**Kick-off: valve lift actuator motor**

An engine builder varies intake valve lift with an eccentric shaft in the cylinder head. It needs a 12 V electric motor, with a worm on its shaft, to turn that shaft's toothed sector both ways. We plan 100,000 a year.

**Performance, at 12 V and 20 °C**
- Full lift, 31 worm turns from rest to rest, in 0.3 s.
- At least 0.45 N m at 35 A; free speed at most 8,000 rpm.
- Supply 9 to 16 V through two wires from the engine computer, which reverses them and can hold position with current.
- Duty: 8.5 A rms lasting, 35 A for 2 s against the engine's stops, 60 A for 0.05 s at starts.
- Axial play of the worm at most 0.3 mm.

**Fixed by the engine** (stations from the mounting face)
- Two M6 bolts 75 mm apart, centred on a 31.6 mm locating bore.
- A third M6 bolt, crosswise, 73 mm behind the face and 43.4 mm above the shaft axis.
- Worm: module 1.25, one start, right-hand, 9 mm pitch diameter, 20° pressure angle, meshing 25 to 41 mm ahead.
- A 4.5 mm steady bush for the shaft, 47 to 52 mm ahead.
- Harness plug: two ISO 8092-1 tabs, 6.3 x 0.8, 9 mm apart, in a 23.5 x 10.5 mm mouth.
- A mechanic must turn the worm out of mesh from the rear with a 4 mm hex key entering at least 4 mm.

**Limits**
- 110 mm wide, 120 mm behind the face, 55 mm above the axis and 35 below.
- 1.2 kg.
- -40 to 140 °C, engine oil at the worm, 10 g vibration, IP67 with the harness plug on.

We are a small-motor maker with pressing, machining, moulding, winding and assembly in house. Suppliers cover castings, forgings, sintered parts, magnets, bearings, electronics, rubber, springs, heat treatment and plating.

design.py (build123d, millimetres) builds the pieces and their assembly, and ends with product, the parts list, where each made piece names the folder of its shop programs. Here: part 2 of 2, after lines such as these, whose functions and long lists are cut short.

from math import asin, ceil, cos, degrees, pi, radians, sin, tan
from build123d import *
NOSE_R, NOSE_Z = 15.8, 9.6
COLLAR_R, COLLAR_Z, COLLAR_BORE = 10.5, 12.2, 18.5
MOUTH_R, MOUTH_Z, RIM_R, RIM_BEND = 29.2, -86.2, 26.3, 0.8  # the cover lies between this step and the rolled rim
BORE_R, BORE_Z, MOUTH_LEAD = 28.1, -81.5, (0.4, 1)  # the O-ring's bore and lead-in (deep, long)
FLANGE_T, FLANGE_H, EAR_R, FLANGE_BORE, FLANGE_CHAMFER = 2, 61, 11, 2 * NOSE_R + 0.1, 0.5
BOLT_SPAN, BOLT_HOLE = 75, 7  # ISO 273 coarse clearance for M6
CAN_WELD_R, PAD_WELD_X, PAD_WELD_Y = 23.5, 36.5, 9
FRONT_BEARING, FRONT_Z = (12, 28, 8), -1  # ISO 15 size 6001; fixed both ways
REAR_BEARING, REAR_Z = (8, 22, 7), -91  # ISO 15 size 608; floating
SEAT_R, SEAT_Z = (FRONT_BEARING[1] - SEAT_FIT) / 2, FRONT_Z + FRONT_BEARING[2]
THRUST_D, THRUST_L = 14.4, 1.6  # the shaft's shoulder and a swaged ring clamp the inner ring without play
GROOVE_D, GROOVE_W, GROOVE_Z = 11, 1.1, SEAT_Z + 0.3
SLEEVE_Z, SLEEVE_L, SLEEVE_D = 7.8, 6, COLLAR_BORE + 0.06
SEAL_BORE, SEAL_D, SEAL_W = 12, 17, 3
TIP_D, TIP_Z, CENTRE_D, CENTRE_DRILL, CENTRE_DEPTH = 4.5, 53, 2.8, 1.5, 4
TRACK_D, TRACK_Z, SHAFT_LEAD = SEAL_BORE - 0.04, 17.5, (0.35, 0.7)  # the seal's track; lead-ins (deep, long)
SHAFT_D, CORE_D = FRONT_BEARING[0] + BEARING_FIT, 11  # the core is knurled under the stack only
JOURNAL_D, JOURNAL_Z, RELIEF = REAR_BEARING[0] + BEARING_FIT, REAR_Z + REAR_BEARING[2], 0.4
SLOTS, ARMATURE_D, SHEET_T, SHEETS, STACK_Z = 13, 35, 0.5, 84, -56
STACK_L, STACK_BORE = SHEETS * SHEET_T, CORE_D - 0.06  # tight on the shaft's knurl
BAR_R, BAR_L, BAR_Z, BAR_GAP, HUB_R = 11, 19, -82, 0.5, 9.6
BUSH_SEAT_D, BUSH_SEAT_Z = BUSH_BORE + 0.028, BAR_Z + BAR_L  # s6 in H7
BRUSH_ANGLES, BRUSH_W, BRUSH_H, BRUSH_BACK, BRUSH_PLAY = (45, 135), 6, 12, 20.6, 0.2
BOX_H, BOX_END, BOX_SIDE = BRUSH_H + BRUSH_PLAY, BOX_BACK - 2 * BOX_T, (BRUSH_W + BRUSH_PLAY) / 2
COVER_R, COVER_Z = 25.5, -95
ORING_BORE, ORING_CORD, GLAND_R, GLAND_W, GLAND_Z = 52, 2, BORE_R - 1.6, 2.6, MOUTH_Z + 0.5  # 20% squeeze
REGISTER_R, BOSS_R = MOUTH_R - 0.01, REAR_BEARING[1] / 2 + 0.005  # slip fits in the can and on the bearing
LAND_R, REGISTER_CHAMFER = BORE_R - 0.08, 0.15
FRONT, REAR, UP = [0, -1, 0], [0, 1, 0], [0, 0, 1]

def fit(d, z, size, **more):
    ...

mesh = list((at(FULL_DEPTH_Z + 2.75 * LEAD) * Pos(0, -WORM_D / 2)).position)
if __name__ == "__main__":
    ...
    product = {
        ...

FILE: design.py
        "tolerances": {
            "Can": {"datums": [[CAN_WELD_R, 0, -FLANGE_T], [SEAT_R, 0, SEAT_Z - 2]], "features": [
                fit(2 * SEAT_R, SEAT_Z - 2, "JS6", ra=0.8), fit(2 * NOSE_R, 2, "h7", position=0.02, ra=0.8),
                fit(2 * MOUTH_R, MOUTH_Z - 0.8, "H8", position=0.03), fit(2 * BORE_R, GLAND_Z + GLAND_W, "H9", position=0.03, ra=1.6),
                fit(COLLAR_BORE, COLLAR_Z - 1, "H7", position=0.05), {"at": [SEAT_R - 0.5, 0, SEAT_Z], "place": 0.1}]},
            "Flange": {"datums": [[CAN_WELD_R, 0, FLANGE_T], [FLANGE_BORE / 2, 0, FLANGE_T / 2]], "features": [
                fit(FLANGE_BORE, FLANGE_T / 2, "JS11"), *[{"at": [side * BOLT_SPAN / 2, 0, FLANGE_T / 2], "size": "H12", "position": 0.2} for side in (-1, 1)]]},
            "Worm shaft": {"general": "ISO 2768-mK", "datums": [[THRUST_D / 2 - 0.5, 0, FRONT_Z], [SHAFT_D / 2, 0, SEAT_Z - 2]], "features": [
                fit(SHAFT_D, SEAT_Z - 2, "js5", ra=0.4), fit(JOURNAL_D, REAR_Z + 2, "js5", ra=0.4), fit(BUSH_SEAT_D, BAR_Z + 2, "js6", position=0.02, ra=0.8),
                fit(TRACK_D, TRACK_Z - 2, "js8", position=0.02, ra=0.4), fit(TIP_D, TIP_Z - 2, "h6", position=0.02, ra=0.4),
                fit(GROOVE_D, GROOVE_Z + GROOVE_W / 2, "h11", ra=3.2), fit(CORE_D, STACK_Z + STACK_L / 2, [0, 0.16], ra=6.3)]},  # over the knurl's crests
            "Rear cover": {"datums": [[LAND_R + 0.6, 0, MOUTH_Z - COVER_Z], [REGISTER_R, 0, MOUTH_Z - COVER_Z - 0.5]], "features": [
                fit(2 * REGISTER_R, MOUTH_Z - COVER_Z - 0.5, "h9"), fit(2 * GLAND_R, GLAND_Z - COVER_Z + 1, "js9", position=0.05, ra=1.6),
                fit(2 * BOSS_R, REAR_Z - COVER_Z, "H8", position=0.05, ra=1.6)]},
            "Lamination": {"features": [fit(STACK_BORE, SHEET_T / 2, "JS10")]},
            "Seal sleeve": {"general": "ISO 2768-mK", "features": [
                fit(SLEEVE_D, SLEEVE_L / 2, "js7", ra=0.8), fit(SEAL_D, SLEEVE_L / 2, "H8", position=0.03, ra=1.6)]},
            "Brush box": {"features": [{"at": [BRUSH_BACK, side * BOX_SIDE, BOX_H / 2], "place": 0.08} for side in (-1, 1)]},
        },
        "show": [{"move": {"worm": 1800}, "seconds": 3}, {"move": {"worm": 0}, "seconds": 3}],
        "stands": False,
        "mounted": ["Flange-1", "Lug-1"],
        "part_of": "variable valve lift drive of a car engine",
        # the engine's computer holds the current to this duty, and the car fuses it; IP67 only with the harness plug on
        "spec": {"volts": 12, "watts": 100, "duty": "8.5 A rms lasting, 35 A for 2 s against a stop, 60 A for 0.05 s at a start",
                 "ip": 67, "rpm": 7750, "use": "vehicle", "celsius": [-40, 140],
                 "size": [97, 164, 80], "grams": 1070, "mates": [["Flange-1", f"PCD {BOLT_SPAN}"]],
                 # at 35 A against a stop of the engine, with cold magnets and an oiled worm
                 "loads": [{"joint": "worm", "newton_metres": 0.545},
                           *[{"on": "Worm shaft-1", "newtons": 630, "way": way, "at": mesh} for way in (FRONT, REAR)]]},
    }
